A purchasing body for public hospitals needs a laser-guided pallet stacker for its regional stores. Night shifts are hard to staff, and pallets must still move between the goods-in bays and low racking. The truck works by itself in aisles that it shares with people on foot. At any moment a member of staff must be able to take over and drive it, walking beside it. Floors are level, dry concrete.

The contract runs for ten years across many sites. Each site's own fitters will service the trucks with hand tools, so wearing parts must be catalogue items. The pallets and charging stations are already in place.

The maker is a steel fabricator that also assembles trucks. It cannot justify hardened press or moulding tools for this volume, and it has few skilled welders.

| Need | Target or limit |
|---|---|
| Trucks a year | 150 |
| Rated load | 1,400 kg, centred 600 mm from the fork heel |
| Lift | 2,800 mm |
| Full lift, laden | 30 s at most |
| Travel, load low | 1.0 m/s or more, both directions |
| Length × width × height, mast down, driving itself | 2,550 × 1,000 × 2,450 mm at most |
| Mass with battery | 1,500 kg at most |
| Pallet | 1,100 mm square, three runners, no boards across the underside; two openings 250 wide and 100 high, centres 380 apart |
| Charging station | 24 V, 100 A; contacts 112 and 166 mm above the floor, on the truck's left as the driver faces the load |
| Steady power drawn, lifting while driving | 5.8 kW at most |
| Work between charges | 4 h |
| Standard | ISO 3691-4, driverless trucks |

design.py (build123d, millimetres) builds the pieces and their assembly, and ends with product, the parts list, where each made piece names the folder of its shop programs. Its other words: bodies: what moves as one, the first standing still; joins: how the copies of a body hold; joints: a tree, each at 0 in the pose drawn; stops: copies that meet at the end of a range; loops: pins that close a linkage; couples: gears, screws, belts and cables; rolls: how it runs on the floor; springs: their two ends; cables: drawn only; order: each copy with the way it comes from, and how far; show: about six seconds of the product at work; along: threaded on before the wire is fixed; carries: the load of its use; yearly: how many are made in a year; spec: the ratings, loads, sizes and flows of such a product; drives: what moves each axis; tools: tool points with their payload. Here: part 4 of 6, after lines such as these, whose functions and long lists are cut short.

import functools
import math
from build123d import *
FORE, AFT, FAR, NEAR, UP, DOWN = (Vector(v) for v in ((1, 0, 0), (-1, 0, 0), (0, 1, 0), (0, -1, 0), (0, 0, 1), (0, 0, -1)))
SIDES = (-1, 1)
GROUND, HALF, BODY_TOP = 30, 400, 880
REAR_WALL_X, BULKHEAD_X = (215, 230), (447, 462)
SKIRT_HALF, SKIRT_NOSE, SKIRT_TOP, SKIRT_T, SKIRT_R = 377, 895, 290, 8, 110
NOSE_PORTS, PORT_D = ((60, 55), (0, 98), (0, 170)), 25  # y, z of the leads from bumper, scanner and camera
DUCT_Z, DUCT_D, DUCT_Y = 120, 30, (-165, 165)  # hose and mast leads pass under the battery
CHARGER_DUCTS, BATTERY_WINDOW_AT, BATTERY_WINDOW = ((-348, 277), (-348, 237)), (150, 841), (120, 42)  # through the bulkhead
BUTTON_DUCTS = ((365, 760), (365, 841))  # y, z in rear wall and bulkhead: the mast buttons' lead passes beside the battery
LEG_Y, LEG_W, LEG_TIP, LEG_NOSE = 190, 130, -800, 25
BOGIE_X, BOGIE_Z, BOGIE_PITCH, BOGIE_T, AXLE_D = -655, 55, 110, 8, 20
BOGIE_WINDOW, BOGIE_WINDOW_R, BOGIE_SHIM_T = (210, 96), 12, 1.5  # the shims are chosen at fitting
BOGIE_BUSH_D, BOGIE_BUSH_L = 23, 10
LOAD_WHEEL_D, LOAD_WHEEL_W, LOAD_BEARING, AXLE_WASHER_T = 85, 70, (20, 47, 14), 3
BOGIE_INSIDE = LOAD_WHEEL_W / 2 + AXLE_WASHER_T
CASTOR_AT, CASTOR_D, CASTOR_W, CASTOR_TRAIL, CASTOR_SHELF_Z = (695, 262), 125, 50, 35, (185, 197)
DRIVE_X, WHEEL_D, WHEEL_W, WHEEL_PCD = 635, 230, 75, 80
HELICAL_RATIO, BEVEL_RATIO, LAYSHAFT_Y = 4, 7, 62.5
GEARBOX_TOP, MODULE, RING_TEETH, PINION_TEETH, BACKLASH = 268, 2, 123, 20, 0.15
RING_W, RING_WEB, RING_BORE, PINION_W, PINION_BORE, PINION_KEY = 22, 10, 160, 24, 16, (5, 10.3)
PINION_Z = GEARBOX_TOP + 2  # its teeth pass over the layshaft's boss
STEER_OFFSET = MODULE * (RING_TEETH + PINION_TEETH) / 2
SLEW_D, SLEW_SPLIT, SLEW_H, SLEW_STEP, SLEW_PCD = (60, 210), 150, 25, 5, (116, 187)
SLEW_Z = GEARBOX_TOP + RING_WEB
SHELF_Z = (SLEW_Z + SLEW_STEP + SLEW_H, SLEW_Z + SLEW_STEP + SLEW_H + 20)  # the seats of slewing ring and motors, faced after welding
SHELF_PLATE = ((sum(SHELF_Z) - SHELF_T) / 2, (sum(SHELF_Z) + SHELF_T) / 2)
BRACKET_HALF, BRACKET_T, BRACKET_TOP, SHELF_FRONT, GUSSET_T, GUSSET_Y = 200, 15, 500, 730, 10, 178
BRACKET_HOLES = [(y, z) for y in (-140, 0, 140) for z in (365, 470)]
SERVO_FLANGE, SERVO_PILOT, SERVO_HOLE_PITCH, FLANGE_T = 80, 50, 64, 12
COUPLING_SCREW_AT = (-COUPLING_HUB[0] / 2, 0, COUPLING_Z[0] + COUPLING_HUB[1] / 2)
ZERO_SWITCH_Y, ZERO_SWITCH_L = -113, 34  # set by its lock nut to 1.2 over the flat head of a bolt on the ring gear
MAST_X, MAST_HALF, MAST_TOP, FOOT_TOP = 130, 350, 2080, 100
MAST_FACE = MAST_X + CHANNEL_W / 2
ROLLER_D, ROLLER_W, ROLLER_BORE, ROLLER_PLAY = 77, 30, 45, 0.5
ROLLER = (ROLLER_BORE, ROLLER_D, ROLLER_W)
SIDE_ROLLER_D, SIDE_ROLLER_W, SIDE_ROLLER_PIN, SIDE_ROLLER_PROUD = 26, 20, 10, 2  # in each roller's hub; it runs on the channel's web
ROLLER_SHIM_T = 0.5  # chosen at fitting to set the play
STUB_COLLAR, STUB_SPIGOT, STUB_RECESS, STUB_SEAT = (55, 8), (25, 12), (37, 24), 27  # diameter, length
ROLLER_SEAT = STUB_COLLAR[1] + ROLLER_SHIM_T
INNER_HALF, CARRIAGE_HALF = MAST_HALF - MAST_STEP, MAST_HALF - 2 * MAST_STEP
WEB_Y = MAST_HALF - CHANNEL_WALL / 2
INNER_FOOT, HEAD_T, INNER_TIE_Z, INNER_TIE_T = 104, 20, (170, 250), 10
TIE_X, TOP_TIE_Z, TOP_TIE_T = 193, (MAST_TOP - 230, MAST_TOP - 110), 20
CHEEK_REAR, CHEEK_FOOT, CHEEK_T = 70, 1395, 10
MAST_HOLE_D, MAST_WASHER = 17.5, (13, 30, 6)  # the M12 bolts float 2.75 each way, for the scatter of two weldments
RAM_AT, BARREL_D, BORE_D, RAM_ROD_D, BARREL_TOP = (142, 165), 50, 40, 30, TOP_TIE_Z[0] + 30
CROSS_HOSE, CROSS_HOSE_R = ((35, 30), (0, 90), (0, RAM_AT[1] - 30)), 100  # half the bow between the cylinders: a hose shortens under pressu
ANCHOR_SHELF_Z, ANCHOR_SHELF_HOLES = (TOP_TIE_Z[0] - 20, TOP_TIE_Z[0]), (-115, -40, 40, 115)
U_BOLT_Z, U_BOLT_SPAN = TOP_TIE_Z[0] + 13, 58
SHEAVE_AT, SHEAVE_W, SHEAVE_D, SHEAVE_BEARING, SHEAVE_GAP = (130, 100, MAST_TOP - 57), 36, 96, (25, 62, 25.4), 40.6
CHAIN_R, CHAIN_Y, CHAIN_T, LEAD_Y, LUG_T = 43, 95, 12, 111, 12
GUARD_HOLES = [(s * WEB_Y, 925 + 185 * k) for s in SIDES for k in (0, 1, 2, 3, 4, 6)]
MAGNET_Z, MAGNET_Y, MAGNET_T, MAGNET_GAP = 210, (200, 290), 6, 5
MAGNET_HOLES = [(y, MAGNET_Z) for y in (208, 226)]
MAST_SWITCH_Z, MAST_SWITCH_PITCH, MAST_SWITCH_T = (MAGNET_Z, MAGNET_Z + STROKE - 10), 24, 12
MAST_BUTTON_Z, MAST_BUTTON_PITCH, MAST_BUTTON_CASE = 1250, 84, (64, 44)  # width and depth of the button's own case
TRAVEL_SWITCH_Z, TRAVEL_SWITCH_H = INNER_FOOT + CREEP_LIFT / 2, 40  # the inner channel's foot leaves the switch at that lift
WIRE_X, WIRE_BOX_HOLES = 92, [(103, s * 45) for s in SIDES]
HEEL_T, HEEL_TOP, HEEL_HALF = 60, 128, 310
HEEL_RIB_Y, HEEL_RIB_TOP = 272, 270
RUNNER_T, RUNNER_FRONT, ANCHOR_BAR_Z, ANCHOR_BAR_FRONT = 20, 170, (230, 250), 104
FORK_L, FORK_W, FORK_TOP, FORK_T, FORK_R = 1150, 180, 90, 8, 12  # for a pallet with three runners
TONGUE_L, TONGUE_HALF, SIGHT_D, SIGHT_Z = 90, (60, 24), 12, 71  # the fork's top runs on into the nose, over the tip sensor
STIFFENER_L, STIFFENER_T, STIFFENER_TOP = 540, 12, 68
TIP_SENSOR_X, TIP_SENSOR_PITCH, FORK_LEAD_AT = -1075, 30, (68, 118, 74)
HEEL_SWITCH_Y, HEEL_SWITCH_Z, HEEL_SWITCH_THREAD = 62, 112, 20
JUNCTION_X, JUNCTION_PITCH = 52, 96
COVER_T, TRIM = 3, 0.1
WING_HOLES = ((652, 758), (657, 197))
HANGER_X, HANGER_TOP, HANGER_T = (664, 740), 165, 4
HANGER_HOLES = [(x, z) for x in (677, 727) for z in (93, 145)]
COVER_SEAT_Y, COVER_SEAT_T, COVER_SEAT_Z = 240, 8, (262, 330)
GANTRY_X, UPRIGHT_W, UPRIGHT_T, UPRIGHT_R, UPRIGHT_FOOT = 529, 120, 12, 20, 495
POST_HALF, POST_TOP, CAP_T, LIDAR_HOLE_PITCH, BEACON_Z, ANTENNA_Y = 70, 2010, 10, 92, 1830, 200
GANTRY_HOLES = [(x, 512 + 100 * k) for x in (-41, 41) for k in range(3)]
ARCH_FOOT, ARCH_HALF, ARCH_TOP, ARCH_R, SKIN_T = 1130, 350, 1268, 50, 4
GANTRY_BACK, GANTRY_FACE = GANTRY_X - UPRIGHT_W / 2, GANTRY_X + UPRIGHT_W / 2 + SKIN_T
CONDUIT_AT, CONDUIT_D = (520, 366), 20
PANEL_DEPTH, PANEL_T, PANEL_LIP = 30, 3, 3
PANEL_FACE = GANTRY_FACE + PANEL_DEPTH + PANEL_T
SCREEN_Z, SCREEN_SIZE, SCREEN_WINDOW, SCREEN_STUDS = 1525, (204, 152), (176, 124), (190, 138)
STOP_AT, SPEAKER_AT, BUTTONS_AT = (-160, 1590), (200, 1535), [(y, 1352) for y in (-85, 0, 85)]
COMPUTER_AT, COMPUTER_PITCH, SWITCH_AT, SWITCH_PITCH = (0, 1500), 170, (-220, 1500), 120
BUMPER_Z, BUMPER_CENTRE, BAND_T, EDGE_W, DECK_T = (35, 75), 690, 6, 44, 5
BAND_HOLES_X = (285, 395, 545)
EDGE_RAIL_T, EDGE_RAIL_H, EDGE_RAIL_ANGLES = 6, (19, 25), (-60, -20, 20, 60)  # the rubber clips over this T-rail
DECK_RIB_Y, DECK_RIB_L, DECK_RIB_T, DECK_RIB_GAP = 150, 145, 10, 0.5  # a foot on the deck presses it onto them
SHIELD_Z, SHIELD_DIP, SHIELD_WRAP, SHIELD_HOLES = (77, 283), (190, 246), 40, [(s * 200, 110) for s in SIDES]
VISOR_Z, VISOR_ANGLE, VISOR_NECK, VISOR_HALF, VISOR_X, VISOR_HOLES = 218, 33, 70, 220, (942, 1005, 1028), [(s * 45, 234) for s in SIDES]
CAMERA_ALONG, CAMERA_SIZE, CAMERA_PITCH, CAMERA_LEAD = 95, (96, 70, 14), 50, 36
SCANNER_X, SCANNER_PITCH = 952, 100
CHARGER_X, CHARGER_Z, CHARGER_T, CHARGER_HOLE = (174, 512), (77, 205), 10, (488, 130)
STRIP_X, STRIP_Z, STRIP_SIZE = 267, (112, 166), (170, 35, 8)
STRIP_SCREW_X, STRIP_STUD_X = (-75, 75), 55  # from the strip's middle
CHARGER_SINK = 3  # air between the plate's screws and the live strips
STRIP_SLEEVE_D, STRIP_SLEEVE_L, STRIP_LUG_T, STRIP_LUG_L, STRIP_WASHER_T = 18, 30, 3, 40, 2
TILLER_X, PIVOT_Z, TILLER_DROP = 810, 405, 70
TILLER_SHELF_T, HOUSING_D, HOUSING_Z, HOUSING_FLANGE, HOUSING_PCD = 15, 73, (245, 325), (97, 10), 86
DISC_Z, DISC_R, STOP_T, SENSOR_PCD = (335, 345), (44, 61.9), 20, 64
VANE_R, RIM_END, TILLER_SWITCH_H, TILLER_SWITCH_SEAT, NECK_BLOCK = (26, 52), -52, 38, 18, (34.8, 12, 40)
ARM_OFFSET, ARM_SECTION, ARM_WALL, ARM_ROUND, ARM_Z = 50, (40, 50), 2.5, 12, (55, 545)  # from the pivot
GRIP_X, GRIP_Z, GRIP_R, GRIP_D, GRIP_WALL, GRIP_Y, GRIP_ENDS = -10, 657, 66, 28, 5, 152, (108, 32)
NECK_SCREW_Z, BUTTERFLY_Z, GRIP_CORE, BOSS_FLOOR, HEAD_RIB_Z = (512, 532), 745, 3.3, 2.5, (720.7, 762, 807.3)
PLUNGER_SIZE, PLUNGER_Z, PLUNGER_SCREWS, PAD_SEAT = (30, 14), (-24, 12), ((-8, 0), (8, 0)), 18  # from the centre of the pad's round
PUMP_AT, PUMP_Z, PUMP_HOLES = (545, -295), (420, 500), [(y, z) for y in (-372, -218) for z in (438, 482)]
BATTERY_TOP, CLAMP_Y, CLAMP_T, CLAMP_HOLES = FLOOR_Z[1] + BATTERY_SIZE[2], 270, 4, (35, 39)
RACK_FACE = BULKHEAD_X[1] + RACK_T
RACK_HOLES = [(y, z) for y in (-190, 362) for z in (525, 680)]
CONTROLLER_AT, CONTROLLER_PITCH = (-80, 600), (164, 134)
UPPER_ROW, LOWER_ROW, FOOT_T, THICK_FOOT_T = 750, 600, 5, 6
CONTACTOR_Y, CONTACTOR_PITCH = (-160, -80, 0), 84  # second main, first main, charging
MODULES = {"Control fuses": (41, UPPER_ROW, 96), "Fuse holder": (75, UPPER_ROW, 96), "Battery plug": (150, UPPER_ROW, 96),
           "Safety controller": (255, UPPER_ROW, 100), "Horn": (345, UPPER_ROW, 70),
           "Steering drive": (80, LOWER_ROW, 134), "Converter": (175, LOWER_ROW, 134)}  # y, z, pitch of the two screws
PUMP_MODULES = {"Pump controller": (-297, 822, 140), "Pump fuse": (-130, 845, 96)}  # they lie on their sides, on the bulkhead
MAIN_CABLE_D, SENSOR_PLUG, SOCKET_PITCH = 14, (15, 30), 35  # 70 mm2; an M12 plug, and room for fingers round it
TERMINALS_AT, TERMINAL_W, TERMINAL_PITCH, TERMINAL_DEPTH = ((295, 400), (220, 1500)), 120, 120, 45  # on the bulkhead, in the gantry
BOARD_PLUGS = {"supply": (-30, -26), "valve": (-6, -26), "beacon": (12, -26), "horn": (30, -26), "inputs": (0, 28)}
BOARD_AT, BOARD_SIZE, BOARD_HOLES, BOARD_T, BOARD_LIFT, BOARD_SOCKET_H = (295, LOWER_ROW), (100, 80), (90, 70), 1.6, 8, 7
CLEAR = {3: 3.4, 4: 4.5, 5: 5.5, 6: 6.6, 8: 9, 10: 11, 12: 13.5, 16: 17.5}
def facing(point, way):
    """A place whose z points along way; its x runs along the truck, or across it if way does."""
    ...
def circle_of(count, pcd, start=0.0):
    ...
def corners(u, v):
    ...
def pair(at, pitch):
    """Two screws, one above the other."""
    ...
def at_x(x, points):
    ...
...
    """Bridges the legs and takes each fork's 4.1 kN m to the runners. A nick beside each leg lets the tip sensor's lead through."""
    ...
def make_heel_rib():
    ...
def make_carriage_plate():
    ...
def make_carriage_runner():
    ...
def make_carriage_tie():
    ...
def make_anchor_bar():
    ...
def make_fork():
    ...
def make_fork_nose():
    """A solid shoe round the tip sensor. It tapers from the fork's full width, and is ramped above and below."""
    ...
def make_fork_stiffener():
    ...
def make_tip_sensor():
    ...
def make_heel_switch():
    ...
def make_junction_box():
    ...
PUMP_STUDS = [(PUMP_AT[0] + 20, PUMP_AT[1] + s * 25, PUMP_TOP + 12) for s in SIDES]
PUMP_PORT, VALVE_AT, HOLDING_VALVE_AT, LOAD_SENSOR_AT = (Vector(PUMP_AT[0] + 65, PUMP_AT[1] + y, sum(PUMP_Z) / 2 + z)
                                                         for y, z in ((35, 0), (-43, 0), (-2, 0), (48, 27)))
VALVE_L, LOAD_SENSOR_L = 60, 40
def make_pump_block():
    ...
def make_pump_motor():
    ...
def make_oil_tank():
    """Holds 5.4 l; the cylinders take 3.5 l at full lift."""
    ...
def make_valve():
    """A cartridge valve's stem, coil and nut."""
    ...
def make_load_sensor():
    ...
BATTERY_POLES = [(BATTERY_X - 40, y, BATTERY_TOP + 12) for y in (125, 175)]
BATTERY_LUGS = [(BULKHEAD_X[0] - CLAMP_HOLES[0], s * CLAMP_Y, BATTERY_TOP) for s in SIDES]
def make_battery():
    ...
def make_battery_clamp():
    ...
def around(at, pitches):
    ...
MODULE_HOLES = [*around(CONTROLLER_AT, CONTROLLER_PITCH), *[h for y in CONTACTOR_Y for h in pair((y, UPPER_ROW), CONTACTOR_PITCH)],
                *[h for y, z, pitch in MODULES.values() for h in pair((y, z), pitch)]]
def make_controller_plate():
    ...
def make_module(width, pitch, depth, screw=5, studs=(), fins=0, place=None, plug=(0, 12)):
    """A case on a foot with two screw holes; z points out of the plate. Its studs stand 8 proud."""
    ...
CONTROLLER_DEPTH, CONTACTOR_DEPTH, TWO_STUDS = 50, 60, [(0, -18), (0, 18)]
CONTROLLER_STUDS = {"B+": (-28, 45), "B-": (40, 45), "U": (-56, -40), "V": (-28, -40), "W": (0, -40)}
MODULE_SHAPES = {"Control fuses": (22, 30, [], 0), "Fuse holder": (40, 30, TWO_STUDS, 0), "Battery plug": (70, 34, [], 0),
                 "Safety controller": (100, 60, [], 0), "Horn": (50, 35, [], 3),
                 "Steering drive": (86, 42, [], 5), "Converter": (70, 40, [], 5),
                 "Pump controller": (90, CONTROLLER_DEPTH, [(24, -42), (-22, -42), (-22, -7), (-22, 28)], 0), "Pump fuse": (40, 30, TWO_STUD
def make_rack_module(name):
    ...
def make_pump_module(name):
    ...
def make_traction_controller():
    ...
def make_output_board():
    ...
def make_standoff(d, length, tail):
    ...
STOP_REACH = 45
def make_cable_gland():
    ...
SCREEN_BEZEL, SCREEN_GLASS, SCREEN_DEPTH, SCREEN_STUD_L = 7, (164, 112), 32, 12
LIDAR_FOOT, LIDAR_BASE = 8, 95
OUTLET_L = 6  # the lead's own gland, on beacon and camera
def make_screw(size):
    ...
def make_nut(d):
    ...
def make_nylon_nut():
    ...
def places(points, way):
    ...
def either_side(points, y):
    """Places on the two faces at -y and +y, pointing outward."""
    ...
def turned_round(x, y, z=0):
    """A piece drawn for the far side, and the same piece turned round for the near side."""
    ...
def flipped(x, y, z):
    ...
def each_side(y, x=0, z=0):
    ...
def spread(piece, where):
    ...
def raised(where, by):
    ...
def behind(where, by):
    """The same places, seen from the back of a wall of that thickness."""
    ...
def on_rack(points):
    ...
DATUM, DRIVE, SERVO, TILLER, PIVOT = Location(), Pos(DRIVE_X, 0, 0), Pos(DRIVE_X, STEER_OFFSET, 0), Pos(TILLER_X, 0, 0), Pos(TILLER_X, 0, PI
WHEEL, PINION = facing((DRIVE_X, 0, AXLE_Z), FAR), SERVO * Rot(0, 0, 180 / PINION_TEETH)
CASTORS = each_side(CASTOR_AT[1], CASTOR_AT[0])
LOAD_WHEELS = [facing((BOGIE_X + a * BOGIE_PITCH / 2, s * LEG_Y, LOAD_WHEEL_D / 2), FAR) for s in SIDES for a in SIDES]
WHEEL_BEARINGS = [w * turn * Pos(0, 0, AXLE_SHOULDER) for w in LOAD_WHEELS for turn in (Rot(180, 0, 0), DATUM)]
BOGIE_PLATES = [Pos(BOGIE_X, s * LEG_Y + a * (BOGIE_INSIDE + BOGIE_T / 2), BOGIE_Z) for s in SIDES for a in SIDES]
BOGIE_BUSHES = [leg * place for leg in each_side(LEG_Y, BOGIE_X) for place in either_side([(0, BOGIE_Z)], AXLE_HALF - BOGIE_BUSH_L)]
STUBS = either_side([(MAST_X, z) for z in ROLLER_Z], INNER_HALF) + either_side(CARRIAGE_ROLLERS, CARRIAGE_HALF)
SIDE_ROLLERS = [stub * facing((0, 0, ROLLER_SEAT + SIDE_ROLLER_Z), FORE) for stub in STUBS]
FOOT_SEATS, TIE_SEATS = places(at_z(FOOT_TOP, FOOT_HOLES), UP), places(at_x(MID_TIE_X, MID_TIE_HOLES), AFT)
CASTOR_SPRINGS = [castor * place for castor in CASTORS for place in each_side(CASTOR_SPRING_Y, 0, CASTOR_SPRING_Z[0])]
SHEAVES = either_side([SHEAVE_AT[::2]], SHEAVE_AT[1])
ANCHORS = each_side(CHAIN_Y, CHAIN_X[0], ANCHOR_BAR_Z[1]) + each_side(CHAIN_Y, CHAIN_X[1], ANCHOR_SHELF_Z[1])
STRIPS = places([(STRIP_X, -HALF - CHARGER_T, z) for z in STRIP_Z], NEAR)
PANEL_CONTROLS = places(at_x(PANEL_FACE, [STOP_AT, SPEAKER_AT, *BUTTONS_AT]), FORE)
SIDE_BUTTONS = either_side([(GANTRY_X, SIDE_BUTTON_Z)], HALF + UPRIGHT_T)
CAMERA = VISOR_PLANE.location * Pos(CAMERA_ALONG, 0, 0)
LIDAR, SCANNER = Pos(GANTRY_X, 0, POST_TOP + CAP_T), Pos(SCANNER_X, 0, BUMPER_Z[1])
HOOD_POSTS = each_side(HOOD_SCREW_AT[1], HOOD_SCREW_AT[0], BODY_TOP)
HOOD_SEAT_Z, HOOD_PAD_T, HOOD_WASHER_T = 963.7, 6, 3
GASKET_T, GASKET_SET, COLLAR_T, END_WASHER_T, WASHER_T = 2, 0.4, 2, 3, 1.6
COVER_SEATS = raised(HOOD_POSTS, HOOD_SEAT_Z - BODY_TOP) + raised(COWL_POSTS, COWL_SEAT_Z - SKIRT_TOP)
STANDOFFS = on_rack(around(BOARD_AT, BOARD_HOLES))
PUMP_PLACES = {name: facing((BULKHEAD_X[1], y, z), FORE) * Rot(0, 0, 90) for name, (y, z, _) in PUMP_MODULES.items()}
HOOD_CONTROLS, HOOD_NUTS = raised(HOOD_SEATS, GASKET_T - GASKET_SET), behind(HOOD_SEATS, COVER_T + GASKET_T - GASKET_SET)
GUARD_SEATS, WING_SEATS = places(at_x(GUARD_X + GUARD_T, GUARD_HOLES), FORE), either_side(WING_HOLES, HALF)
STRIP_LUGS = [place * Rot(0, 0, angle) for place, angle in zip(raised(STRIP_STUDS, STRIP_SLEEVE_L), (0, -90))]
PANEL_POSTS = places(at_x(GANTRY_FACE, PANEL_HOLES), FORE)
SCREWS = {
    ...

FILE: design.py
    "Wheel bolt": ("ISO4017 M10x20", behind([WHEEL * Pos(x, y, 0) for x, y in WHEEL_HOLES], WHEEL_WEB)),
    "Slewing screw": ("ISO4762 M8x35", places(at_z(SLEW_Z + SLEW_H - SLEW_SEAT, SLEW_OUTER_HOLES, (DRIVE_X, 0)), UP)),
    "Coupling screw": ("ISO4026 M5x8", [DRIVE * facing(COUPLING_SCREW_AT, AFT)]),
    "Zero flag": ("ISO4017 M8x10", places([(DRIVE_X, ZERO_SWITCH_Y, GEARBOX_TOP + RING_W)], UP)),
    "Shelf screw": ("ISO10642 M8x35", places(at_z(SHELF_Z[1], SLEW_INNER_HOLES, (DRIVE_X, 0)), UP)),
    "Bracket bolt": ("ISO4017 M12x30", places(at_x(BULKHEAD_X[1] + BRACKET_T, BRACKET_HOLES), FORE)),
    "Motor screw": ("ISO4762 M8x25", places(at_z(SHELF_Z[1] + FLANGE_T, MOTOR_HOLES, (DRIVE_X, 0)), UP)),
    "Servo screw": ("ISO4762 M6x25", places(at_z(SHELF_Z[1] + FLANGE_T, SERVO_HOLES, (DRIVE_X, STEER_OFFSET)), UP)),
    "Brake screw": ("ISO4762 M5x50", places(at_z(BRAKE_TOP, BRAKE_HOLES, (DRIVE_X, 0)), UP)),
    "Encoder screw": ("ISO4762 M4x25", places(at_z(BRAKE_TOP + ENCODER_H, ENCODER_HOLES, (DRIVE_X, 0)), UP)),
    "Pinion screw": ("ISO4762 M5x16", places([(DRIVE_X, STEER_OFFSET, PINION_Z - END_WASHER_T)], DOWN)),
    "Foot bolt": ("ISO4017 M12x45", raised(FOOT_SEATS, MAST_WASHER[2])),
    "Tie screw": ("ISO4762 M12x40", raised(TIE_SEATS, MAST_WASHER[2])),
    "Rod screw": ("ISO4762 M12x40", places(at_z(MAST_TOP + HEAD_T, RAM_PLACES), UP)),
    "Shelf bolt": ("ISO4762 M10x35", places([(TOP_TIE_X, y, ANCHOR_SHELF_Z[0]) for y in ANCHOR_SHELF_HOLES], DOWN)),
    "Sheave screw": ("ISO4762 M8x16", behind(SHEAVES, SHEAVE_PIN_L - SHEAVE_REACH + END_WASHER_T)),
    "Guard screw": ("ISO7380 M6x45", raised(GUARD_SEATS, WASHER_T)),
    "Mast switch screw": ("ISO4762 M4x20", places(at_x(MAST_FACE + MAST_SWITCH_T, MAST_SWITCH_HOLES + [(-y, z) for y, z in TRAVEL_SWITCH_HOLES]), FORE)),
    "Mast button screw": ("ISO4762 M4x12", either_side(MAST_BUTTON_HOLES, MAST_HALF + THICK_FOOT_T)),
    "Magnet screw": ("ISO10642 M4x16", places(at_x(MAST_FACE + MAGNET_T, MAGNET_HOLES), FORE)),
    "Height encoder screw": ("ISO4762 M5x16", places(at_z(FOOT_TOP + FOOT_T, WIRE_BOX_HOLES), UP)),
    "Junction screw": ("ISO4762 M5x16", places(at_z(ANCHOR_BAR_Z[1] + FOOT_T, JUNCTION_HOLES), UP)),
    "Tip sensor screw": ("ISO10642 M4x16", places([(TIP_SENSOR_X + a * TIP_SENSOR_PITCH / 2, s * LEG_Y, FORK_TOP) for s in SIDES for a in SIDES], UP)),
    "Pump screw": ("ISO4762 M10x25", places(at_x(BULKHEAD_X[1] + FLANGE_T, PUMP_HOLES), FORE)),
    "Plate screw": ("ISO4762 M8x20", on_rack(RACK_HOLES)),
    "Module screw": ("ISO4762 M5x10", raised(on_rack(MODULE_HOLES), FOOT_T)),
    "Pump module screw": ("ISO4762 M5x16", places(at_x(BULKHEAD_X[1] + FOOT_T, PUMP_MODULE_HOLES), FORE)),
    "Board screw": ("ISO4762 M3x6", raised(STANDOFFS, BOARD_LIFT + BOARD_T)),
    "Battery screw": ("ISO4762 M8x16", raised(places(BATTERY_LUGS, UP) + places([(BULKHEAD_X[0], s * CLAMP_Y, BATTERY_TOP + CLAMP_HOLES[1]) for s in SIDES],
        AFT), CLAMP_T)),
    "Gantry screw": ("ISO7380 M10x25", either_side([(GANTRY_X + x, z) for x, z in GANTRY_HOLES], HALF + UPRIGHT_T)),
    "Wing screw": ("ISO7380 M8x20", raised(WING_SEATS, WASHER_T)),
    "Hanger screw": ("ISO7380 M8x20", either_side(HANGER_HOLES, HALF + HANGER_T)),
    "Band screw": ("ISO10642 M8x20", either_side([(x, BAND_Z) for x in BAND_HOLES_X], BAND_FACE + EDGE_RAIL_T)),
    "Rail screw": ("ISO10642 M5x12", [facing(BOW_CENTRE + way * (BAND_FACE + EDGE_RAIL_T), way) for way in EDGE_RAIL_WAYS]),
    "Shield screw": ("ISO7380 M6x12", places(at_x(SKIRT_NOSE + SKIN_T, SHIELD_HOLES), FORE)),
    "Visor screw": ("ISO7380 M6x16", places(at_x(SKIRT_NOSE + 2 * SKIN_T, VISOR_HOLES), FORE)),
    "Camera screw": ("ISO7380 M4x10", behind([CAMERA * Pos(0, s * CAMERA_PITCH / 2, 0) for s in SIDES], SKIN_T)),
    "Scanner screw": ("ISO4762 M5x10", [SCANNER * Pos(0, s * SCANNER_PITCH / 2, FOOT_T) for s in SIDES]),
    "Charger screw": ("ISO10642 M6x16", places(at_y(CHARGER_SINK - HALF - CHARGER_T, [CHARGER_HOLE, *[(STRIP_X, z) for z in STRIP_Z]]), NEAR)),
    "Strip screw": ("ISO10642 M4x16", [s * Pos(x, 0, STRIP_SIZE[2]) for s in STRIPS for x in STRIP_SCREW_X]),
    "Strip stud": ("ISO10642 M8x55", [s * Pos(STRIP_STUD_X, 0, STRIP_SIZE[2]) for s in STRIPS]),
    "Hood screw": ("ISO7380 M6x20", raised(COVER_SEATS, HOOD_WASHER_T)),
    "Panel screw": ("ISO7380 M4x10", raised(PANEL_POSTS, PANEL_DEPTH + PANEL_T)),
    "Computer screw": ("ISO4762 M4x10", places(at_x(GANTRY_BACK + THICK_FOOT_T, GANTRY_MODULE_HOLES), FORE)),
    "Terminal screw": ("ISO4762 M4x12", places(at_x(BULKHEAD_X[1] + THICK_FOOT_T, pair(TERMINALS_AT[0], TERMINAL_PITCH)), FORE)),
    "Beacon screw": ("ISO4762 M4x10", places([(GANTRY_FACE + THICK_FOOT_T, s * 36, BEACON_Z) for s in SIDES], FORE)),
    "Lidar screw": ("ISO4762 M6x16", [LIDAR * Pos(x, y, LIDAR_FOOT) for x, y in corners(LIDAR_HOLE_PITCH, LIDAR_HOLE_PITCH)]),
    "Housing screw": ("ISO4762 M6x25", places(at_z(SKIRT_TOP - TILLER_SHELF_T, circle_of(4, HOUSING_PCD, 45), (TILLER_X, 0)), DOWN)),
    "Angle sensor screw": ("ISO4762 M4x35", places(at_z(HOUSING_Z[0] - 25, circle_of(2, SENSOR_PCD, 90), (TILLER_X, 0)), DOWN)),
    "Tiller switch screw": ("ISO4762 M3x25", places(at_z(DISC_Z[1] + TILLER_SWITCH_SEAT, TILLER_SWITCH_HOLES, (TILLER_X, 0)), UP)),
    "Dome screw": ("ISO7380 M4x12", [PIVOT * facing(way * (DOME_SEAT + 0.06) + UP * DOME_SCREW_Z, way) for way in DOME_SCREW_WAYS]),
    "Pivot screw": ("ISO7380 M6x12", places([(TILLER_X, ARM_HALF + END_WASHER_T, PIVOT_Z)], FAR)),
    "Pad screw": ("ISO7380 M4x16", [PIVOT * place for place in places(on_plunger(PAD_SEAT), PLUNGER_WAY)]),
    "Neck screw": ("ISO7380 M5x12", [PIVOT * facing((ARM_OFFSET + s * NECK_SEAT, 0, z), FORE * s) for s in SIDES for z in NECK_SCREW_Z]),
    "Grip screw": ("TAPPING 4.2x9.5", [PIVOT * facing((GRIP_X + s * GRIP_SEAT, a * y, z), FORE * s) for s in SIDES for a in SIDES for y, z in GRIP_SCREWS]),
}


def screws(name):
    size, where = SCREWS[name]
    return spread(make_screw(size), where)



def cable(d, finish, *way, r=None):
    """Corners rounded to 3.6 diameters. A name among them is the body that carries those after it."""
    body, spots = "chassis", []
    for item in way:
        if isinstance(item, str):
            body = item
        else:
            spots.append((body, Vector(item)))
    heads = [(b - a).normalized() for (_, a), (_, b) in zip(spots, spots[1:])]
    through, r = [(*spots[0], heads[0])], r or 3.6 * d
    for (body, corner), come, go in zip(spots[1:], heads, heads[1:]):
        half = math.radians(come.get_angle(go)) / 2
        middle = corner + (go - come) * (r * math.tan(half / 2) / (2 * math.cos(half)))
        for point, head in ((corner - come * r * math.tan(half), come), (middle, (come + go).normalized()), (corner + go * r * math.tan(half), go)):
            if (point - through[-1][1]).length > 0.5:
                through.append((body, point, head))
    return {"d": d, "finish": finish, "through": [*through, (*spots[-1], heads[-1])]}


def plus(*way, d=10):
    return cable(d, "red rubber", *way)


def minus(*way, d=10):
    return cable(d, "black rubber", *way)


def main_cable(colour, *way):
    return cable(MAIN_CABLE_D, f"{colour} rubber", *way, r=3.2 * MAIN_CABLE_D)


def lead(*way, d=5):
    return cable(d, "dark grey rubber", *way)


def over_sheave(y):
    return ["inner mast", *[(x, y, SHEAVE_AT[2] + CHAIN_R) for x in CHAIN_X[::-1]], "carriage"]


def from_mast(k):
    """Through the duct under the battery, and up into the terminal box."""
    (y, z), x, socket = around((DUCT_Y[1], DUCT_Z), (12, 12))[k], 498 - 14 * (k % 2), TERMINALS_AT[0][0] + 30 * k - 45
    return [(x, y, z), (x, y, 236 - 7 * k), (x, socket, 236 - 7 * k), (x, socket, TERMINAL_FOOT)]


def from_nose(k):
    """Over the far castor, and into the two rows of sockets on the terminal box's face."""
    column, row = divmod(k, 2)
    y, z, x = TERMINALS_AT[0][0] + SOCKET_PITCH * (column - 1), TERMINALS_AT[0][1] + SOCKET_PITCH * (row - 0.5), 560 + 15 * row
    return [(800 + 8 * k, y, 245 + 8 * row), (x, y, 245 + 8 * row), (x, y, z), (BULKHEAD_X[1] + TERMINAL_DEPTH, y, z)]


def from_tiller(x, y, k):
    return ["yoke", (TILLER_X + x, y, DISC_Z[0]), "chassis", (TILLER_X + x, y, 200 - 6 * k), (TILLER_X + x, 150, 200 - 6 * k), *from_nose(1 - k)]


def on_pivot(*points):
    return [PIVOT.position + p for p in points]


def on_board(plug, out):
    y, z = BOARD_AT[0] + BOARD_PLUGS[plug][0], BOARD_AT[1] + BOARD_PLUGS[plug][1]
    return [(RACK_FACE + BOARD_LIFT + BOARD_T + BOARD_SOCKET_H, y, z), (out, y, z)]


def at_fuses(k, out):
    """The block's four sockets, from the lowest: into and out of the 10 A fuse, out of and into the 40 A fuse."""
    y, z = MODULES["Control fuses"][0], UPPER_ROW + 18 * k - 30
    return [(RACK_FACE + MODULE_SHAPES["Control fuses"][1], y, z), (out, y, z)]


def to_pump_controller(k, start, out):
    """From the power unit or the traction controller, up past the pump motor, to one of the pump controller's sockets."""
    y, z = PUMP_MODULES["Pump controller"][0] - 48 + 20 * k, PUMP_MODULES["Pump controller"][1] + 26
    return [start, out_to(out, start), (out - 10, y, z), (BULKHEAD_X[1] + CONTROLLER_DEPTH, y, z)]


def pump_module_studs(name):
    _, depth, studs, _ = MODULE_SHAPES[name]
    return [(PUMP_PLACES[name] * Pos(*at, depth + 8)).position for at in studs]


def out_to(x, stud):
    return x, *tuple(stud)[1:]


def barrel_end(place, out, reach=30, side=0):
    return [(place * Pos(side, 0, -depth)).position for depth in (reach, reach + out)]


def to_strip(k):
    """From a charging lug through the bulkhead, and up between pump and drive."""
    (y, z), lug = CHARGER_DUCTS[k], STRIP_LUGS[1 - k]
    end, corner = ((lug * Pos(out, 0, 6)).position for out in (STRIP_LUG_L, 80 if k else z - STRIP_Z[1]))
    return [end, corner, (402, y, z), (494, y, z), (492, -219 + 14 * k, z), (492, -219 + 14 * k, 690 - 70 * k)]


TERMINAL_FOOT, TERMINAL_TOP = (TERMINALS_AT[0][1] + s * (TERMINAL_PITCH / 2 - 8) for s in SIDES)
GANTRY_BOX_FOOT, GANTRY_BOX_TOP = (TERMINALS_AT[1][1] + s * (TERMINAL_PITCH / 2 - 8) for s in SIDES)
MAST_SWITCH_FEET = [z - MAST_SWITCH_PITCH / 2 - 9 for z in MAST_SWITCH_Z]
MAST_BUTTON_FOOT = MAST_BUTTON_Z - MAST_BUTTON_PITCH / 2 + 8
COMPUTER_TOP = COMPUTER_AT[1] + COMPUTER_PITCH / 2 - 8
SECOND_RELAY, MAIN_RELAY, CHARGE_RELAY = ([(RACK_FACE + CONTACTOR_DEPTH + 8, y, UPPER_ROW + z) for _, z in TWO_STUDS]
                                          for y in CONTACTOR_Y)  # lower stud, upper stud
FUSE = [(RACK_FACE + MODULE_SHAPES["Fuse holder"][1] + 8, MODULES["Fuse holder"][0], UPPER_ROW + z) for _, z in TWO_STUDS]
STUD = {name: (RACK_FACE + CONTROLLER_DEPTH + 8, CONTROLLER_AT[0] + y, CONTROLLER_AT[1] + z) for name, (y, z) in CONTROLLER_STUDS.items()}
PUMP_FUSE, PUMP_STUD = pump_module_studs("Pump fuse"), dict(zip(("B+", "B-", "M+", "M-"), pump_module_studs("Pump controller")))
PHASES = [(DRIVE_X + x, y, z) for x, y, z in MOTOR_STUDS]

# Rails
#   Battery, 24 V, 300 A, 540 A for 30 s: poles, keyed 350 A plug, 300 A fuse, then two 400 A main contactors in series; 70 mm2.
#     Lifting while driving takes 240 A. While the pump runs, traction is held to 120 A, so all peaks together are 338 A.
#   Drive rail, behind both contactors: traction controller (250 A peak) to the motor by U, V and W; 40 A fuse and steering drive (60 A peak) to the servo;
#     160 A fuse and pump controller to the pump motor (150 A); 35 mm2.
#   Charging, 100 A: the two strips, through the charging contactor, which shuts only at the station; 35 mm2.
#   Logic rail, 24 V, 8 A: 10 A fuse, key switch, fused converter, then output board, safety controller and the two terminal boxes, joined by the conduit.
#     One lead bonds the converter's output minus to the traction controller's B- stud: the brake's current returns through it, and CAN has one ground.
#   Key rail, 24 V, 1 A: from the key switch to the traction controller's key input, and on in the CAN leads to pump controller and steering drive.
#     It feeds their logic, and charges the drive rail through the traction controller's 10 ohm precharge resistor.
#     The main contactors shut only when that rail is within 2 V of the battery.
#   Valve rail, 24 V, 2 A: a safe output of the safety controller, through the output board to the holding valve.
#   Brake rail, 24 V, 2 A: a second safe output, straight to the plus of the brake's coil (1.25 A). The traction controller switches only the coil's minus,
#     so either can apply the brake, and the drive's capacitors cannot hold it off.
# Drivers and inputs
#   Traction controller: the brake's minus, motor encoder's first channel, battery gauge. Steering drive: the servo encoder's first channel, zero switch.
#   Pump controller, on CAN: ramps the pump and sets the proportional lowering valve's current, so the forks creep both ways; reads the load sensor,
#     from which the computer adds the mast's sag to the set height.
#   Output board: holding valve (in series with the lowering valve; both shut without current), horn, beacon.
#   Safety controller: the contactors' coils and mirror contacts, the brake's plus, the two mast buttons in series,
#     and the second channels of motor encoder and steering encoder.
#   Lower terminal box, to the safety controller and CAN: safety edge, scanner, camera, tiller unit, tiller sensors, mast sensors, travel switch,
#     height encoder, fork sensors.
#   Upper terminal box: three stop buttons, the start, reset and mode buttons, computer (screen, speaker, antennas), the lidar's supply,
#     Ethernet switch (the lidar's data).
#   A stop button, the safety edge or the scanner makes the safety controller drop both main contactors, the valve rail and the brake rail.
#   Only while both channels of the travel switch are on (forks under 400 of lift) does it allow more than 0.3 m/s; the draw wire cross-checks the switch.
#     With 1400 kg at full lift the truck tips sideways at 0.07 g, on a castor's stop; turning at 0.3 m/s asks 0.004 g.
#   The scanner looks only toward the tiller end, so in automatic mode it allows no more than 0.3 m/s forks first.
#   In hand mode it allows driving only while both channels of the tiller switch are on; a broken lead or a missed vane brakes.
# Each hole on a sensor lead's way passes its M12 plug, so a unit is changed by unplugging it
# Leads are tied to the walls, and the hood's have a loop so that it lifts off; ties, loops and most lugs are left off
CABLES = [
    # Leaf chains, draw wire and hoses
    *[cable(CHAIN_T, "blackened steel", (CHAIN_X[1], s * CHAIN_Y, ANCHOR_SHELF_Z[1] + ANCHOR_H), *over_sheave(s * CHAIN_Y),
            (CHAIN_X[0], s * CHAIN_Y, ANCHOR_BAR_Z[1] + ANCHOR_H), r=CHAIN_R) for s in SIDES],
    cable(1, "steel", (WIRE_X, 0, FOOT_TOP + 86), "carriage", (WIRE_X, 0, ANCHOR_BAR_Z[0] - WIRE_END_L)),
    minus(PUMP_PORT + FORE * 18, PUMP_PORT + FORE * 140, (750, -205, 245), (545, -180, 245), (545, DUCT_Y[0], DUCT_Z),
          (RAM_AT[0] + BARREL_D / 2 + 1, DUCT_Y[0], DUCT_Z), d=16),
    cable(16, "black rubber", *[(RAM_AT[0] + x, s * y, DUCT_Z) for s in SIDES for x, y in CROSS_HOSE[::s]], r=CROSS_HOSE_R),
    # Battery and charging
    main_cable("black", BATTERY_POLES[0], (330, 125, 815), (400, 133, 841), (486, 133, 841), (486, 133, 790)),
    main_cable("red", BATTERY_POLES[1], (330, 175, 815), (400, 167, 841), (486, 167, 841), (486, 167, 790)),
    main_cable("red", (502, 167, 768), (560, 167, 768), out_to(560, FUSE[1]), FUSE[1]),
    main_cable("red", FUSE[0], out_to(590, FUSE[0]), out_to(590, MAIN_RELAY[0]), MAIN_RELAY[0]),
    main_cable("red", MAIN_RELAY[1], SECOND_RELAY[1]),
    main_cable("black", (502, 133, 725), (565, 133, 725), (565, 20, 660), STUD["B-"]),
    plus(MAIN_RELAY[0], CHARGE_RELAY[0]),
    plus(*to_strip(0), (630, -200, 700), out_to(630, CHARGE_RELAY[1]), CHARGE_RELAY[1]),
    minus(*to_strip(1), (555, -180, 620), (555, -90, 620), STUD["B-"]),
    # Drives
    main_cable("red", SECOND_RELAY[0], (552, -140, 690), STUD["B+"]),
    plus(SECOND_RELAY[0], out_to(580, SECOND_RELAY[0]), out_to(580, PUMP_FUSE[0]), PUMP_FUSE[0]),
    plus(PUMP_FUSE[1], out_to(560, PUMP_FUSE[1]), out_to(560, PUMP_STUD["B+"]), PUMP_STUD["B+"]),
    minus(STUD["B-"], (590, -110, 665), (610, -235, 800), PUMP_STUD["B-"]),
    plus(PUMP_STUD["M+"], out_to(565, PUMP_STUD["M+"]), PUMP_STUDS[1]),
    minus(PUMP_STUD["M-"], out_to(565, PUMP_STUD["M-"]), PUMP_STUDS[0]),
    lead(*to_pump_controller(0, VALVE_AT + FORE * VALVE_L, 692), d=4),
    lead(*to_pump_controller(1, LOAD_SENSOR_AT + FORE * LOAD_SENSOR_L, 672), d=4),
    lead(*to_pump_controller(2, (532, -44, 600), 655)),
    *[cable(10, "orange rubber", STUD[name], (end[0], y, 545), end) for name, y, end in zip("WVU", (-88, -112, -136), PHASES)],
    plus(SECOND_RELAY[0], (570, -125, 755), (570, -40, 795), *at_fuses(3, 570)[::-1], d=6),
    plus(*at_fuses(2, 534), (534, 41, 700), (534, 100, 640), (510, 100, 640), d=6),
    minus(STUD["B-"], (535, 0, 630), (535, 70, 630), (510, 70, 630), d=6),
    cable(9, "orange rubber", (492, 110, 541), (492, 110, 470), (560, STEER_OFFSET, 470), (DRIVE_X - 30, STEER_OFFSET, 470)),
    lead((532, -40, 560), (590, -40, 560), (590, -40, BRAKE_TOP)),
    lead((532, -20, 580), (620, -10, 580), (620, -10, BRAKE_TOP + ENCODER_H)),
    lead((650, 10, BRAKE_TOP + ENCODER_H), (650, 10, 700), (650, 265, 740), (528, 265, 740)),
    lead((DRIVE_X, STEER_OFFSET, SERVO_TOP), (DRIVE_X, STEER_OFFSET, 690), (DRIVE_X, 240, 740), (528, 240, 740)),
    lead((DRIVE_X - 15, STEER_OFFSET - 10, SERVO_TOP), (DRIVE_X - 15, STEER_OFFSET - 10, 585), (560, 102, 585), (510, 102, 585)),
    lead((528, 290, 722), (590, 290, 722), (590, 40, 600), (590, 40, BRAKE_TOP)),
    lead((532, -18, 600), (555, -18, 600), (555, 50, 600), (510, 50, 600)),
    lead((DRIVE_X, ZERO_SWITCH_Y, SHELF_PLATE[1] + 25), (DRIVE_X, ZERO_SWITCH_Y, 385), (530, ZERO_SWITCH_Y, 385), (500, 55, 410), (500, 55, 541), d=4),
    # Logic rail, safety circuit and outputs
    plus(FUSE[0], (526, 75, 716), *at_fuses(0, 526)[::-1], d=4),
    plus(*at_fuses(1, 521), (530, 105, 745), (600, 170, 748), *barrel_end(HOOD_CONTROLS[1], 40, side=-4)[::-1], d=4),
    plus(*barrel_end(HOOD_CONTROLS[1], 25, side=4), (620, 195, 640), (508, 195, 640), d=4),
    plus(*barrel_end(HOOD_CONTROLS[1], 10, side=4), (680, -31, 585), (532, -31, 585), d=4),

    minus(STUD["B-"], (526, 10, 676), (495, 150, 676), (495, 150, 659), d=4),
    minus(STUD["B-"], (526, -5, 686), (482, 160, 686), (482, 160, 659), d=4),
    lead(*barrel_end(HOOD_CONTROLS[0], 25), (660, -60, 600), (600, -42, 580), (532, -42, 580), d=4),
    lead(*on_board("supply", 530), (530, 195, 574), (508, 195, 574)),
    lead((480, 190, 659), (480, 190, 682), (480, 240, 682), (480, 240, 708)),
    lead(*on_board("inputs", 510), (510, 295, 708)),
    lead(*on_board("horn", 505), (505, 335, 690), (492, 335, 703), (492, 335, 723), d=3),
    lead(*on_board("beacon", 500), (500, 307, TERMINAL_TOP), d=4),
    lead(*on_board("valve", 545), (560, 230, 600), (700, 120, 600), (700, HOLDING_VALVE_AT.Y, 560), out_to(700, HOLDING_VALVE_AT),
         HOLDING_VALVE_AT + FORE * VALVE_L, d=4),
    *[lead((503 + 7 * k, 215, 792), (503 + 7 * k, 215, 820), (503 + 7 * k, y + 18, 820), (503 + 7 * k, y + 18, 784), d=4) for k, y in enumerate(CONTACTOR_Y)],
    lead((528, 220, 720), (610, 220, 720), (610, -32, 600), (532, -32, 600)),
    lead((492, 245, TERMINAL_TOP), (492, 245, 470), (492, 226, 530), (492, 226, 708), d=10),
    cable(CONDUIT_D, "light grey plastic", (492, 340, TERMINAL_TOP), (492, 340, 470), (*CONDUIT_AT, 580), (*CONDUIT_AT, 1310), (492, 255, 1410),
          (492, 255, GANTRY_BOX_FOOT)),
    # Mast buttons: the near one's lead crosses on the mid tie to the far one
    lead((145, -365, MAST_BUTTON_FOOT), (145, -365, 879), (205, -365, 879), (205, 365, 879), (145, 365, 879), (145, 365, MAST_BUTTON_FOOT)),
    lead((115, 365, MAST_BUTTON_FOOT), (115, *BUTTON_DUCTS[0]), (350, *BUTTON_DUCTS[0]), (400, *BUTTON_DUCTS[1]), (490, *BUTTON_DUCTS[1]),
         (490, 270, 841), (490, 270, 792)),
    # Mast and forks
    lead((128, 0, 145), (195, 0, 145), (195, 159, 114), *from_mast(0)),
    lead((191, 304, MAST_SWITCH_FEET[0]), (191, 304, 165), (198, 304, 124), (198, 200, 124), (198, 171, 114), *from_mast(2), d=4),
    lead((190, 304, MAST_SWITCH_FEET[1]), (190, 304, 300), (205, 304, 250), (205, 304, 134), (200, 171, 126), *from_mast(3), d=4),
    lead((197, -280, TRAVEL_SWITCH_Z - TRAVEL_SWITCH_H / 2), (197, -280, 160), (190, 125, 160), (190, DUCT_Y[1], DUCT_Z), (514, DUCT_Y[1], DUCT_Z),
         (514, DUCT_Y[1], 250), (495, 203, 285), (495, 203, 345), (495, 190, 372), (495, 190, TERMINALS_AT[0][1]),
         (495, TERMINALS_AT[0][0] - TERMINAL_W / 2, TERMINALS_AT[0][1]), d=4),
    cable(5, "dark grey rubber", *from_mast(1)[::-1], (197, 159, 126), (185, SHELF_LEAD_AT[1], 142), (*SHELF_LEAD_AT, 142),
          (*SHELF_LEAD_AT, ANCHOR_SHELF_Z[1] + 36), (CHAIN_X[1], LEAD_Y, ANCHOR_SHELF_Z[1] + 97), *over_sheave(LEAD_Y),
          (CHAIN_X[0], LEAD_Y, 385), (JUNCTION_X, LEAD_Y, 345), (JUNCTION_X, 20, 345), (JUNCTION_X, 20, ANCHOR_BAR_Z[1] + 36)),
    *[lead("carriage", *[(x, s * y, z) for x, y, z in ((64, 38, 274), (*FORK_LEAD_AT[:2], 274), FORK_LEAD_AT, (-800, *FORK_LEAD_AT[1:]),
                                                       (-950, LEG_Y, SIGHT_Z), (TIP_SENSOR_X + 24, LEG_Y, SIGHT_Z))], d=4)
      for s in SIDES],
    *[lead("carriage", *[(x, s * y, z) for x, y, z in ((42, 38, 274), (62, 124, 274), (62, 124, 205), (86, HEEL_SWITCH_Y, 150),
                                                       (86, HEEL_SWITCH_Y, HEEL_SWITCH_Z), (HEEL_T + 9, HEEL_SWITCH_Y, HEEL_SWITCH_Z))], d=4) for s in SIDES],
    # Tiller and nose
    lead("tiller", *on_pivot((GRIP_X, 0, MODULE_Z[0] - MODULE_PLUG[1]), (GRIP_X, 0, 640), (48, 14, 555), (48, 14, 480), (60, 14, 440), (60, 14, 110), (56, 8, 70), (56, 8, 42)),
         "yoke", *on_pivot((20, 7, 0), (2.5, 0, -35)),
         *from_tiller(2.5, 0, 0)),
    lead("yoke", *on_pivot((TILLER_SWITCH_X + 7, 5, -35), (-3.5, 0, -35)), *from_tiller(-3.5, 0, 1), d=3),
    lead((TILLER_X + 22, 12, HOUSING_Z[0] - 25), (TILLER_X + 22, 12, 195), (824, 150, 225), *from_nose(2), d=4),
    lead(VISOR_PLANE.from_local_coords((CAMERA_ALONG - CAMERA_LEAD, 0, -OUTLET_L)), (942, *NOSE_PORTS[2]), (855, *NOSE_PORTS[2]), (840, 150, 215),
         *from_nose(3)),
    lead((SCANNER_X - 40, *NOSE_PORTS[1]), (860, *NOSE_PORTS[1]), (850, 150, 200), *from_nose(4)),
    lead((BUMPER_CENTRE + HALF + BAND_T, 0, 55), (1000, 0, 55), (940, *NOSE_PORTS[0]), (866, *NOSE_PORTS[0]), (860, 170, 190), *from_nose(5)),
    # Gantry
    lead((490, 160, 1500), (490, 110, 1500), d=8),
    lead((490, -110, 1500), (490, -195, 1500), d=6),
    lead((482, 170, GANTRY_BOX_TOP), (482, 170, 1620), (482, -205, 1620), (482, -205, GANTRY_BOX_TOP), d=6),
    *[lead((500, y, GANTRY_BOX_TOP), (500, y, 1680), (GANTRY_X, s * 6, 1880), LIDAR.position + FAR * 6 * s, d=6) for s, y in zip(SIDES, (-232, 264))],
    lead((GANTRY_BACK + 62, 0, SCREEN_Z), (PANEL_FACE - SCREEN_DEPTH, 0, SCREEN_Z), d=6),
    lead((GANTRY_BACK + 62, 100, SPEAKER_AT[1]), (560, 100, SPEAKER_AT[1]), *barrel_end(PANEL_CONTROLS[1], 35)[::-1], d=4),
    lead((500, 200, GANTRY_BOX_TOP), (500, 200, 1600), (550, 100, 1600), *barrel_end(PANEL_CONTROLS[0], 30, STOP_REACH - COLLAR_T)[::-1]),
    *[lead((GANTRY_BACK + TERMINAL_DEPTH, socket, 1470), (565, socket, 1470), (565, socket, 1420 - 8 * k), (565, y, 1420 - 8 * k), (565, y, z),
           (PANEL_FACE - 30, y, z), d=4) for k, (y, z) in enumerate(BUTTONS_AT) for socket in [TERMINALS_AT[1][0] + SOCKET_PITCH * (k - 1)]],
    lead(*barrel_end(SIDE_BUTTONS[0], 80, STOP_REACH - COLLAR_T), (GANTRY_X, -230, 1385), (500, 170, 1385), (500, 170, GANTRY_BOX_FOOT)),
    lead(*barrel_end(SIDE_BUTTONS[1], 32, STOP_REACH - COLLAR_T), (GANTRY_X, 260, 1385), (500, 200, 1385), (500, 200, GANTRY_BOX_FOOT)),
    lead((482, 232, GANTRY_BOX_TOP), (482, 232, 1650), (550, 0, BEACON_Z), (GANTRY_FACE - OUTLET_L, 0, BEACON_Z), d=4),
    *[lead((505, s * 80, COMPUTER_TOP), (505, s * 80, 1640), *barrel_end(u * facing(ANTENNA_AT, ANTENNA_WAY), 50, UPRIGHT_T)[::-1], d=4) for s,
      u in zip(SIDES, turned_round(GANTRY_X, 0))],
]

if __name__ == "__main__":
    assembly = Compound(children=[
        DATUM * make_base_beam(),  # Base beam-1
        *spread(make_leg(), each_side(LEG_Y, BOGIE_X)),  # Leg
        DATUM * make_rear_wall(),  # Rear wall-1
        *spread(make_leg_tail(), each_side(LEG_Y)),  # Leg tail
        DATUM * make_battery_floor(),  # Battery floor-1
        DATUM * make_bulkhead(),  # Bulkhead-1
        DATUM * make_near_side_plate(),  # Near side plate-1
        DATUM * make_far_side_plate(),  # Far side plate-1
        DATUM * make_near_top_rail(),  # Near top rail-1
        DATUM * make_far_top_rail(),  # Far top rail-1
        DATUM * make_skirt(),  # Skirt-1
        *spread(make_castor_shelf(), flipped(*CASTOR_AT, sum(CASTOR_SHELF_Z) / 2)),  # Castor shelf
        TILLER * make_tiller_shelf(),  # Tiller shelf-1
        TILLER * make_stop_block(),  # Stop block-1
        *spread(make_deck_rib(), each_side(DECK_RIB_Y)),  # Deck rib
        *spread(make_cover_seat(), each_side(COVER_SEAT_Y)),  # Cover seat
        DATUM * make_hood_bar(),  # Hood bar-1
        *spread(make_hood_post(), HOOD_POSTS),  # Hood post
        *spread(make_wing_lug(), flipped(WING_HOLES[0][0], HALF - COVER_T, WING_HOLES[0][1])),  # Wing lug
        *spread(make_wing_block(), each_side((HALF - COVER_T + SKIRT_HALF) / 2)),  # Wing block

        *spread(make_bogie_plate(), BOGIE_PLATES),  # Bogie plate
        *spread(make_ring(AXLE_D, BOGIE_BUSH_D + 0.04, BOGIE_BUSH_L, 0.5), BOGIE_BUSHES),  # Bogie bush
        *spread(make_ring(AXLE_D + 0.1, 28, BOGIE_SHIM_T), [leg * place for leg in each_side(LEG_Y, BOGIE_X) for place in either_side([(0, BOGIE_Z)], BOGIE_INSIDE + BOGIE_T)]),  # Bogie shim
        *spread(make_bogie_pin(), places([(BOGIE_X, s * LEG_Y, BOGIE_Z) for s in SIDES], FAR)),  # Bogie pin
        *spread(make_wheel_axle(), LOAD_WHEELS),  # Wheel axle
        *spread(make_ring(AXLE_D + 0.1, 25, 2 * AXLE_SHOULDER, 0.5), raised(LOAD_WHEELS, -AXLE_SHOULDER)),  # Axle spacer
        *spread(make_load_wheel(), LOAD_WHEELS),  # Load wheel
        *spread(make_inner_ring(LOAD_BEARING), WHEEL_BEARINGS),  # Wheel bearing inner
        *spread(make_outer_ring(LOAD_BEARING), WHEEL_BEARINGS),  # Wheel bearing outer
        *spread(make_ring(AXLE_D + 0.2, 28, AXLE_WASHER_T), raised(WHEEL_BEARINGS, LOAD_BEARING[2])),  # Axle washer
        *spread(make_castor_mount(), CASTORS),  # Castor mount
        *spread(make_castor_fork(), CASTORS),  # Castor fork
        *spread(make_castor_arm(), CASTORS),  # Castor arm
        *spread(make_castor_spring(), CASTOR_SPRINGS),  # Castor spring
        *spread(make_castor_wheel(), [c * facing((CASTOR_TRAIL, 0, CASTOR_D / 2), FAR) for c in CASTORS]),  # Castor wheel

        DATUM * make_bracket_back(),  # Bracket back-1
        DRIVE * make_bracket_shelf(),  # Bracket shelf-1
        *spread(make_bracket_gusset(), each_side(GUSSET_Y, BULKHEAD_X[1] + BRACKET_T, SHELF_PLATE[1])),  # Bracket gusset
        DRIVE * make_gearbox_housing(),  # Gearbox housing-1
        DRIVE * make_gearbox_input(),  # Gearbox input-1
        DRIVE * make_motor_coupling(),  # Motor coupling-1
        Pos(DRIVE_X, LAYSHAFT_Y, 0) * make_gearbox_layshaft(),  # Gearbox layshaft-1
        WHEEL * make_gearbox_output(),  # Gearbox output-1
        WHEEL * make_drive_rim(),  # Drive rim-1
        WHEEL * make_drive_tyre(),  # Drive tyre-1
        Pos(DRIVE_X, 0, GEARBOX_TOP) * Rot(0, 0, 90) * make_ring_gear(),  # Ring gear-1
        DRIVE * make_slewing_outer(),  # Slewing outer-1
        DRIVE * make_slewing_inner(),  # Slewing inner-1
        DRIVE * make_motor_stator(),  # Traction stator-1
        DRIVE * make_motor_rotor(),  # Traction rotor-1
        DRIVE * make_brake_magnet(),  # Brake magnet-1
        DRIVE * make_brake_disc(),  # Brake disc-1
        DRIVE * make_motor_encoder(),  # Motor encoder-1
        SERVO * make_steering_motor(),  # Steering motor-1
        PINION * make_steering_output(),  # Steering output-1
        PINION * Pos(0, 0, PINION_Z) * make_steering_pinion(),  # Steering pinion-1
        SERVO * Pos(0, 0, PINION_Z - END_WASHER_T) * make_ring(CLEAR[5], 24, END_WASHER_T),  # Pinion washer-1
        Pos(DRIVE_X, ZERO_SWITCH_Y, SHELF_PLATE[1]) * make_barrel_sensor(ZERO_SWITCH_L, 20),  # Zero switch-1

        DATUM * make_mast_foot(),  # Mast foot-1
        Pos(MAST_X, -MAST_HALF, 0) * make_near_outer_channel(),  # Near outer channel-1
        Pos(MAST_X, MAST_HALF, 0) * make_far_outer_channel(),  # Far outer channel-1
        *spread(make_tie_block(), each_side(MAST_HALF - 22)),  # Tie block
        DATUM * make_mid_tie(),  # Mid tie-1
        *spread(make_ring(*MAST_WASHER), FOOT_SEATS + TIE_SEATS),  # Mast washer
        *spread(make_mast_cheek(), each_side(MAST_HALF + CHEEK_T / 2)),  # Mast cheek
        DATUM * make_top_tie(),  # Top tie-1
        DATUM * make_anchor_shelf(),  # Anchor shelf-1
        Pos(*SHELF_LEAD_AT, ANCHOR_SHELF_Z[1]) * make_cable_gland(),  # Cable gland-1
        *spread(make_cylinder_barrel(), each_side(RAM_AT[1], RAM_AT[0])),  # Cylinder barrel
        *spread(make_cylinder_rod(), each_side(RAM_AT[1], RAM_AT[0])),  # Cylinder rod
        *spread(make_u_bolt(), each_side(RAM_AT[1], RAM_AT[0], U_BOLT_Z)),  # U bolt
        *spread(make_nylon_nut(), places(at_x(TIE_X + TOP_TIE_T, U_BOLT_HOLES), FORE)),  # U bolt nut
        *spread(make_inner_channel(), turned_round(MAST_X, INNER_HALF)),  # Inner channel
        DATUM * make_mast_head(),  # Mast head-1
        DATUM * make_inner_tie(),  # Inner tie-1
        *spread(make_sheave_lug(), [Pos(SHEAVE_AT[0], s * SHEAVE_AT[1] + a * (SHEAVE_GAP + LUG_T) / 2, SHEAVE_AT[2]) for s in SIDES for a in SIDES]),  # Sheave lug
        *spread(make_roller_stub(), STUBS),  # Roller stub
        *spread(make_ring(ROLLER_BORE + 0.1, STUB_COLLAR[0], ROLLER_SHIM_T), raised(STUBS, STUB_COLLAR[1])),  # Roller shim
        *spread(make_roller_hub(), raised(STUBS, ROLLER_SEAT)),  # Roller inner
        *spread(make_outer_ring(ROLLER, 2), raised(STUBS, ROLLER_SEAT)),  # Roller outer
        *spread(make_ring(SIDE_ROLLER_PIN + 0.1, SIDE_ROLLER_D, SIDE_ROLLER_W, 0.5), raised(SIDE_ROLLERS, -SIDE_ROLLER_W / 2)),  # Side roller
        *spread(make_sheave(), SHEAVES),  # Sheave
        *spread(make_inner_ring(SHEAVE_BEARING), raised(SHEAVES, -SHEAVE_BEARING[2] / 2)),  # Sheave bearing inner
        *spread(make_outer_ring(SHEAVE_BEARING), raised(SHEAVES, -SHEAVE_BEARING[2] / 2)),  # Sheave bearing outer
        *spread(make_sheave_spacer(), [s * Pos(0, 0, z) for s in SHEAVES for z in (-SHEAVE_BEARING[2] / 2 - SHEAVE_SPACER[2], SHEAVE_BEARING[2] / 2)]),  # Sheave spacer
        *spread(make_sheave_pin(), raised(SHEAVES, SHEAVE_REACH)),  # Sheave pin
        *spread(make_ring(CLEAR[8], 32, END_WASHER_T), behind(SHEAVES, SHEAVE_PIN_L - SHEAVE_REACH)),  # Sheave washer
        *spread(make_chain_anchor(), ANCHORS),  # Chain anchor
        *spread(make_nut(16), ANCHORS + behind(ANCHORS, ANCHOR_BAR_Z[1] - ANCHOR_BAR_Z[0])),  # Anchor nut
        *spread(make_guard_spacer(), places(at_x(MAST_FACE, GUARD_HOLES), FORE)),  # Guard spacer
        DATUM * make_mast_guard(),  # Mast guard-1
        *spread(make_ring(6.4, 18, WASHER_T), GUARD_SEATS),  # Guard washer
        *spread(make_mast_switch(), places([(MAST_FACE, WEB_Y, z) for z in MAST_SWITCH_Z], FORE)),  # Mast switch
        facing((MAST_FACE, -WEB_Y, TRAVEL_SWITCH_Z), FORE) * make_travel_switch(),  # Travel switch-1
        DATUM * make_mast_magnet(),  # Mast magnet-1
        DATUM * make_height_encoder(),  # Height encoder-1

        DATUM * make_heel_bar(),  # Heel bar-1
        *spread(make_heel_rib(), each_side(HEEL_RIB_Y)),  # Heel rib
        DATUM * make_carriage_plate(),  # Carriage plate-1
        *spread(make_carriage_runner(), each_side(CARRIAGE_HALF - RUNNER_T / 2)),  # Carriage runner
        DATUM * make_carriage_tie(),  # Carriage tie-1
        DATUM * make_anchor_bar(),  # Anchor bar-1
        *spread(make_fork(), each_side(LEG_Y)),  # Fork
        *spread(make_fork_nose(), each_side(LEG_Y)),  # Fork nose
        *spread(make_fork_stiffener(), [Pos(0, s * LEG_Y + a * (FORK_W / 2 - FORK_T - STIFFENER_T / 2), 0) for s in SIDES for a in SIDES]),  # Fork stiffener
        *spread(make_tip_sensor(), each_side(LEG_Y, TIP_SENSOR_X)),  # Tip sensor
        *spread(make_heel_switch(), places(at_x(HEEL_T, HEEL_SWITCHES), FORE)),  # Heel switch
        DATUM * make_junction_box(),  # Junction box-1
        facing((WIRE_X, 0, ANCHOR_BAR_Z[0]), DOWN) * make_wire_end(),  # Wire end-1

        DATUM * make_pump_block(),  # Pump block-1
        DATUM * make_pump_motor(),  # Pump motor-1
        DATUM * make_oil_tank(),  # Oil tank-1
        facing(VALVE_AT, FORE) * make_valve(),  # Lowering valve-1
        facing(HOLDING_VALVE_AT, FORE) * make_valve(),  # Holding valve-1
        facing(LOAD_SENSOR_AT, FORE) * make_load_sensor(),  # Load sensor-1
        PUMP_PLACES["Pump controller"] * make_pump_module("Pump controller"),  # Pump controller-1
        PUMP_PLACES["Pump fuse"] * make_pump_module("Pump fuse"),  # Pump fuse-1
        DATUM * make_battery(),  # Battery-1
        *spread(make_battery_clamp(), each_side(CLAMP_Y, BULKHEAD_X[0], BATTERY_TOP)),  # Battery clamp
        DATUM * make_controller_plate(),  # Controller plate-1
        *spread(make_traction_controller(), on_rack([CONTROLLER_AT])),  # Traction controller
        *spread(make_module(56, CONTACTOR_PITCH, CONTACTOR_DEPTH, studs=TWO_STUDS), on_rack([(y, UPPER_ROW) for y in CONTACTOR_Y])),  # Contactor
        *spread(make_rack_module("Control fuses"), on_rack([MODULES["Control fuses"][:2]])),  # Control fuses
        *spread(make_rack_module("Fuse holder"), on_rack([MODULES["Fuse holder"][:2]])),  # Fuse holder
        *spread(make_rack_module("Battery plug"), on_rack([MODULES["Battery plug"][:2]])),  # Battery plug
        *spread(make_rack_module("Safety controller"), on_rack([MODULES["Safety controller"][:2]])),  # Safety controller
        *spread(make_rack_module("Horn"), on_rack([MODULES["Horn"][:2]])),  # Horn
        *spread(make_rack_module("Steering drive"), on_rack([MODULES["Steering drive"][:2]])),  # Steering drive
        *spread(make_rack_module("Converter"), on_rack([MODULES["Converter"][:2]])),  # Converter
        *spread(make_standoff(3, BOARD_LIFT, 5), STANDOFFS),  # Board standoff
        *spread(make_output_board(), raised(on_rack([BOARD_AT]), BOARD_LIFT)),  # Output board
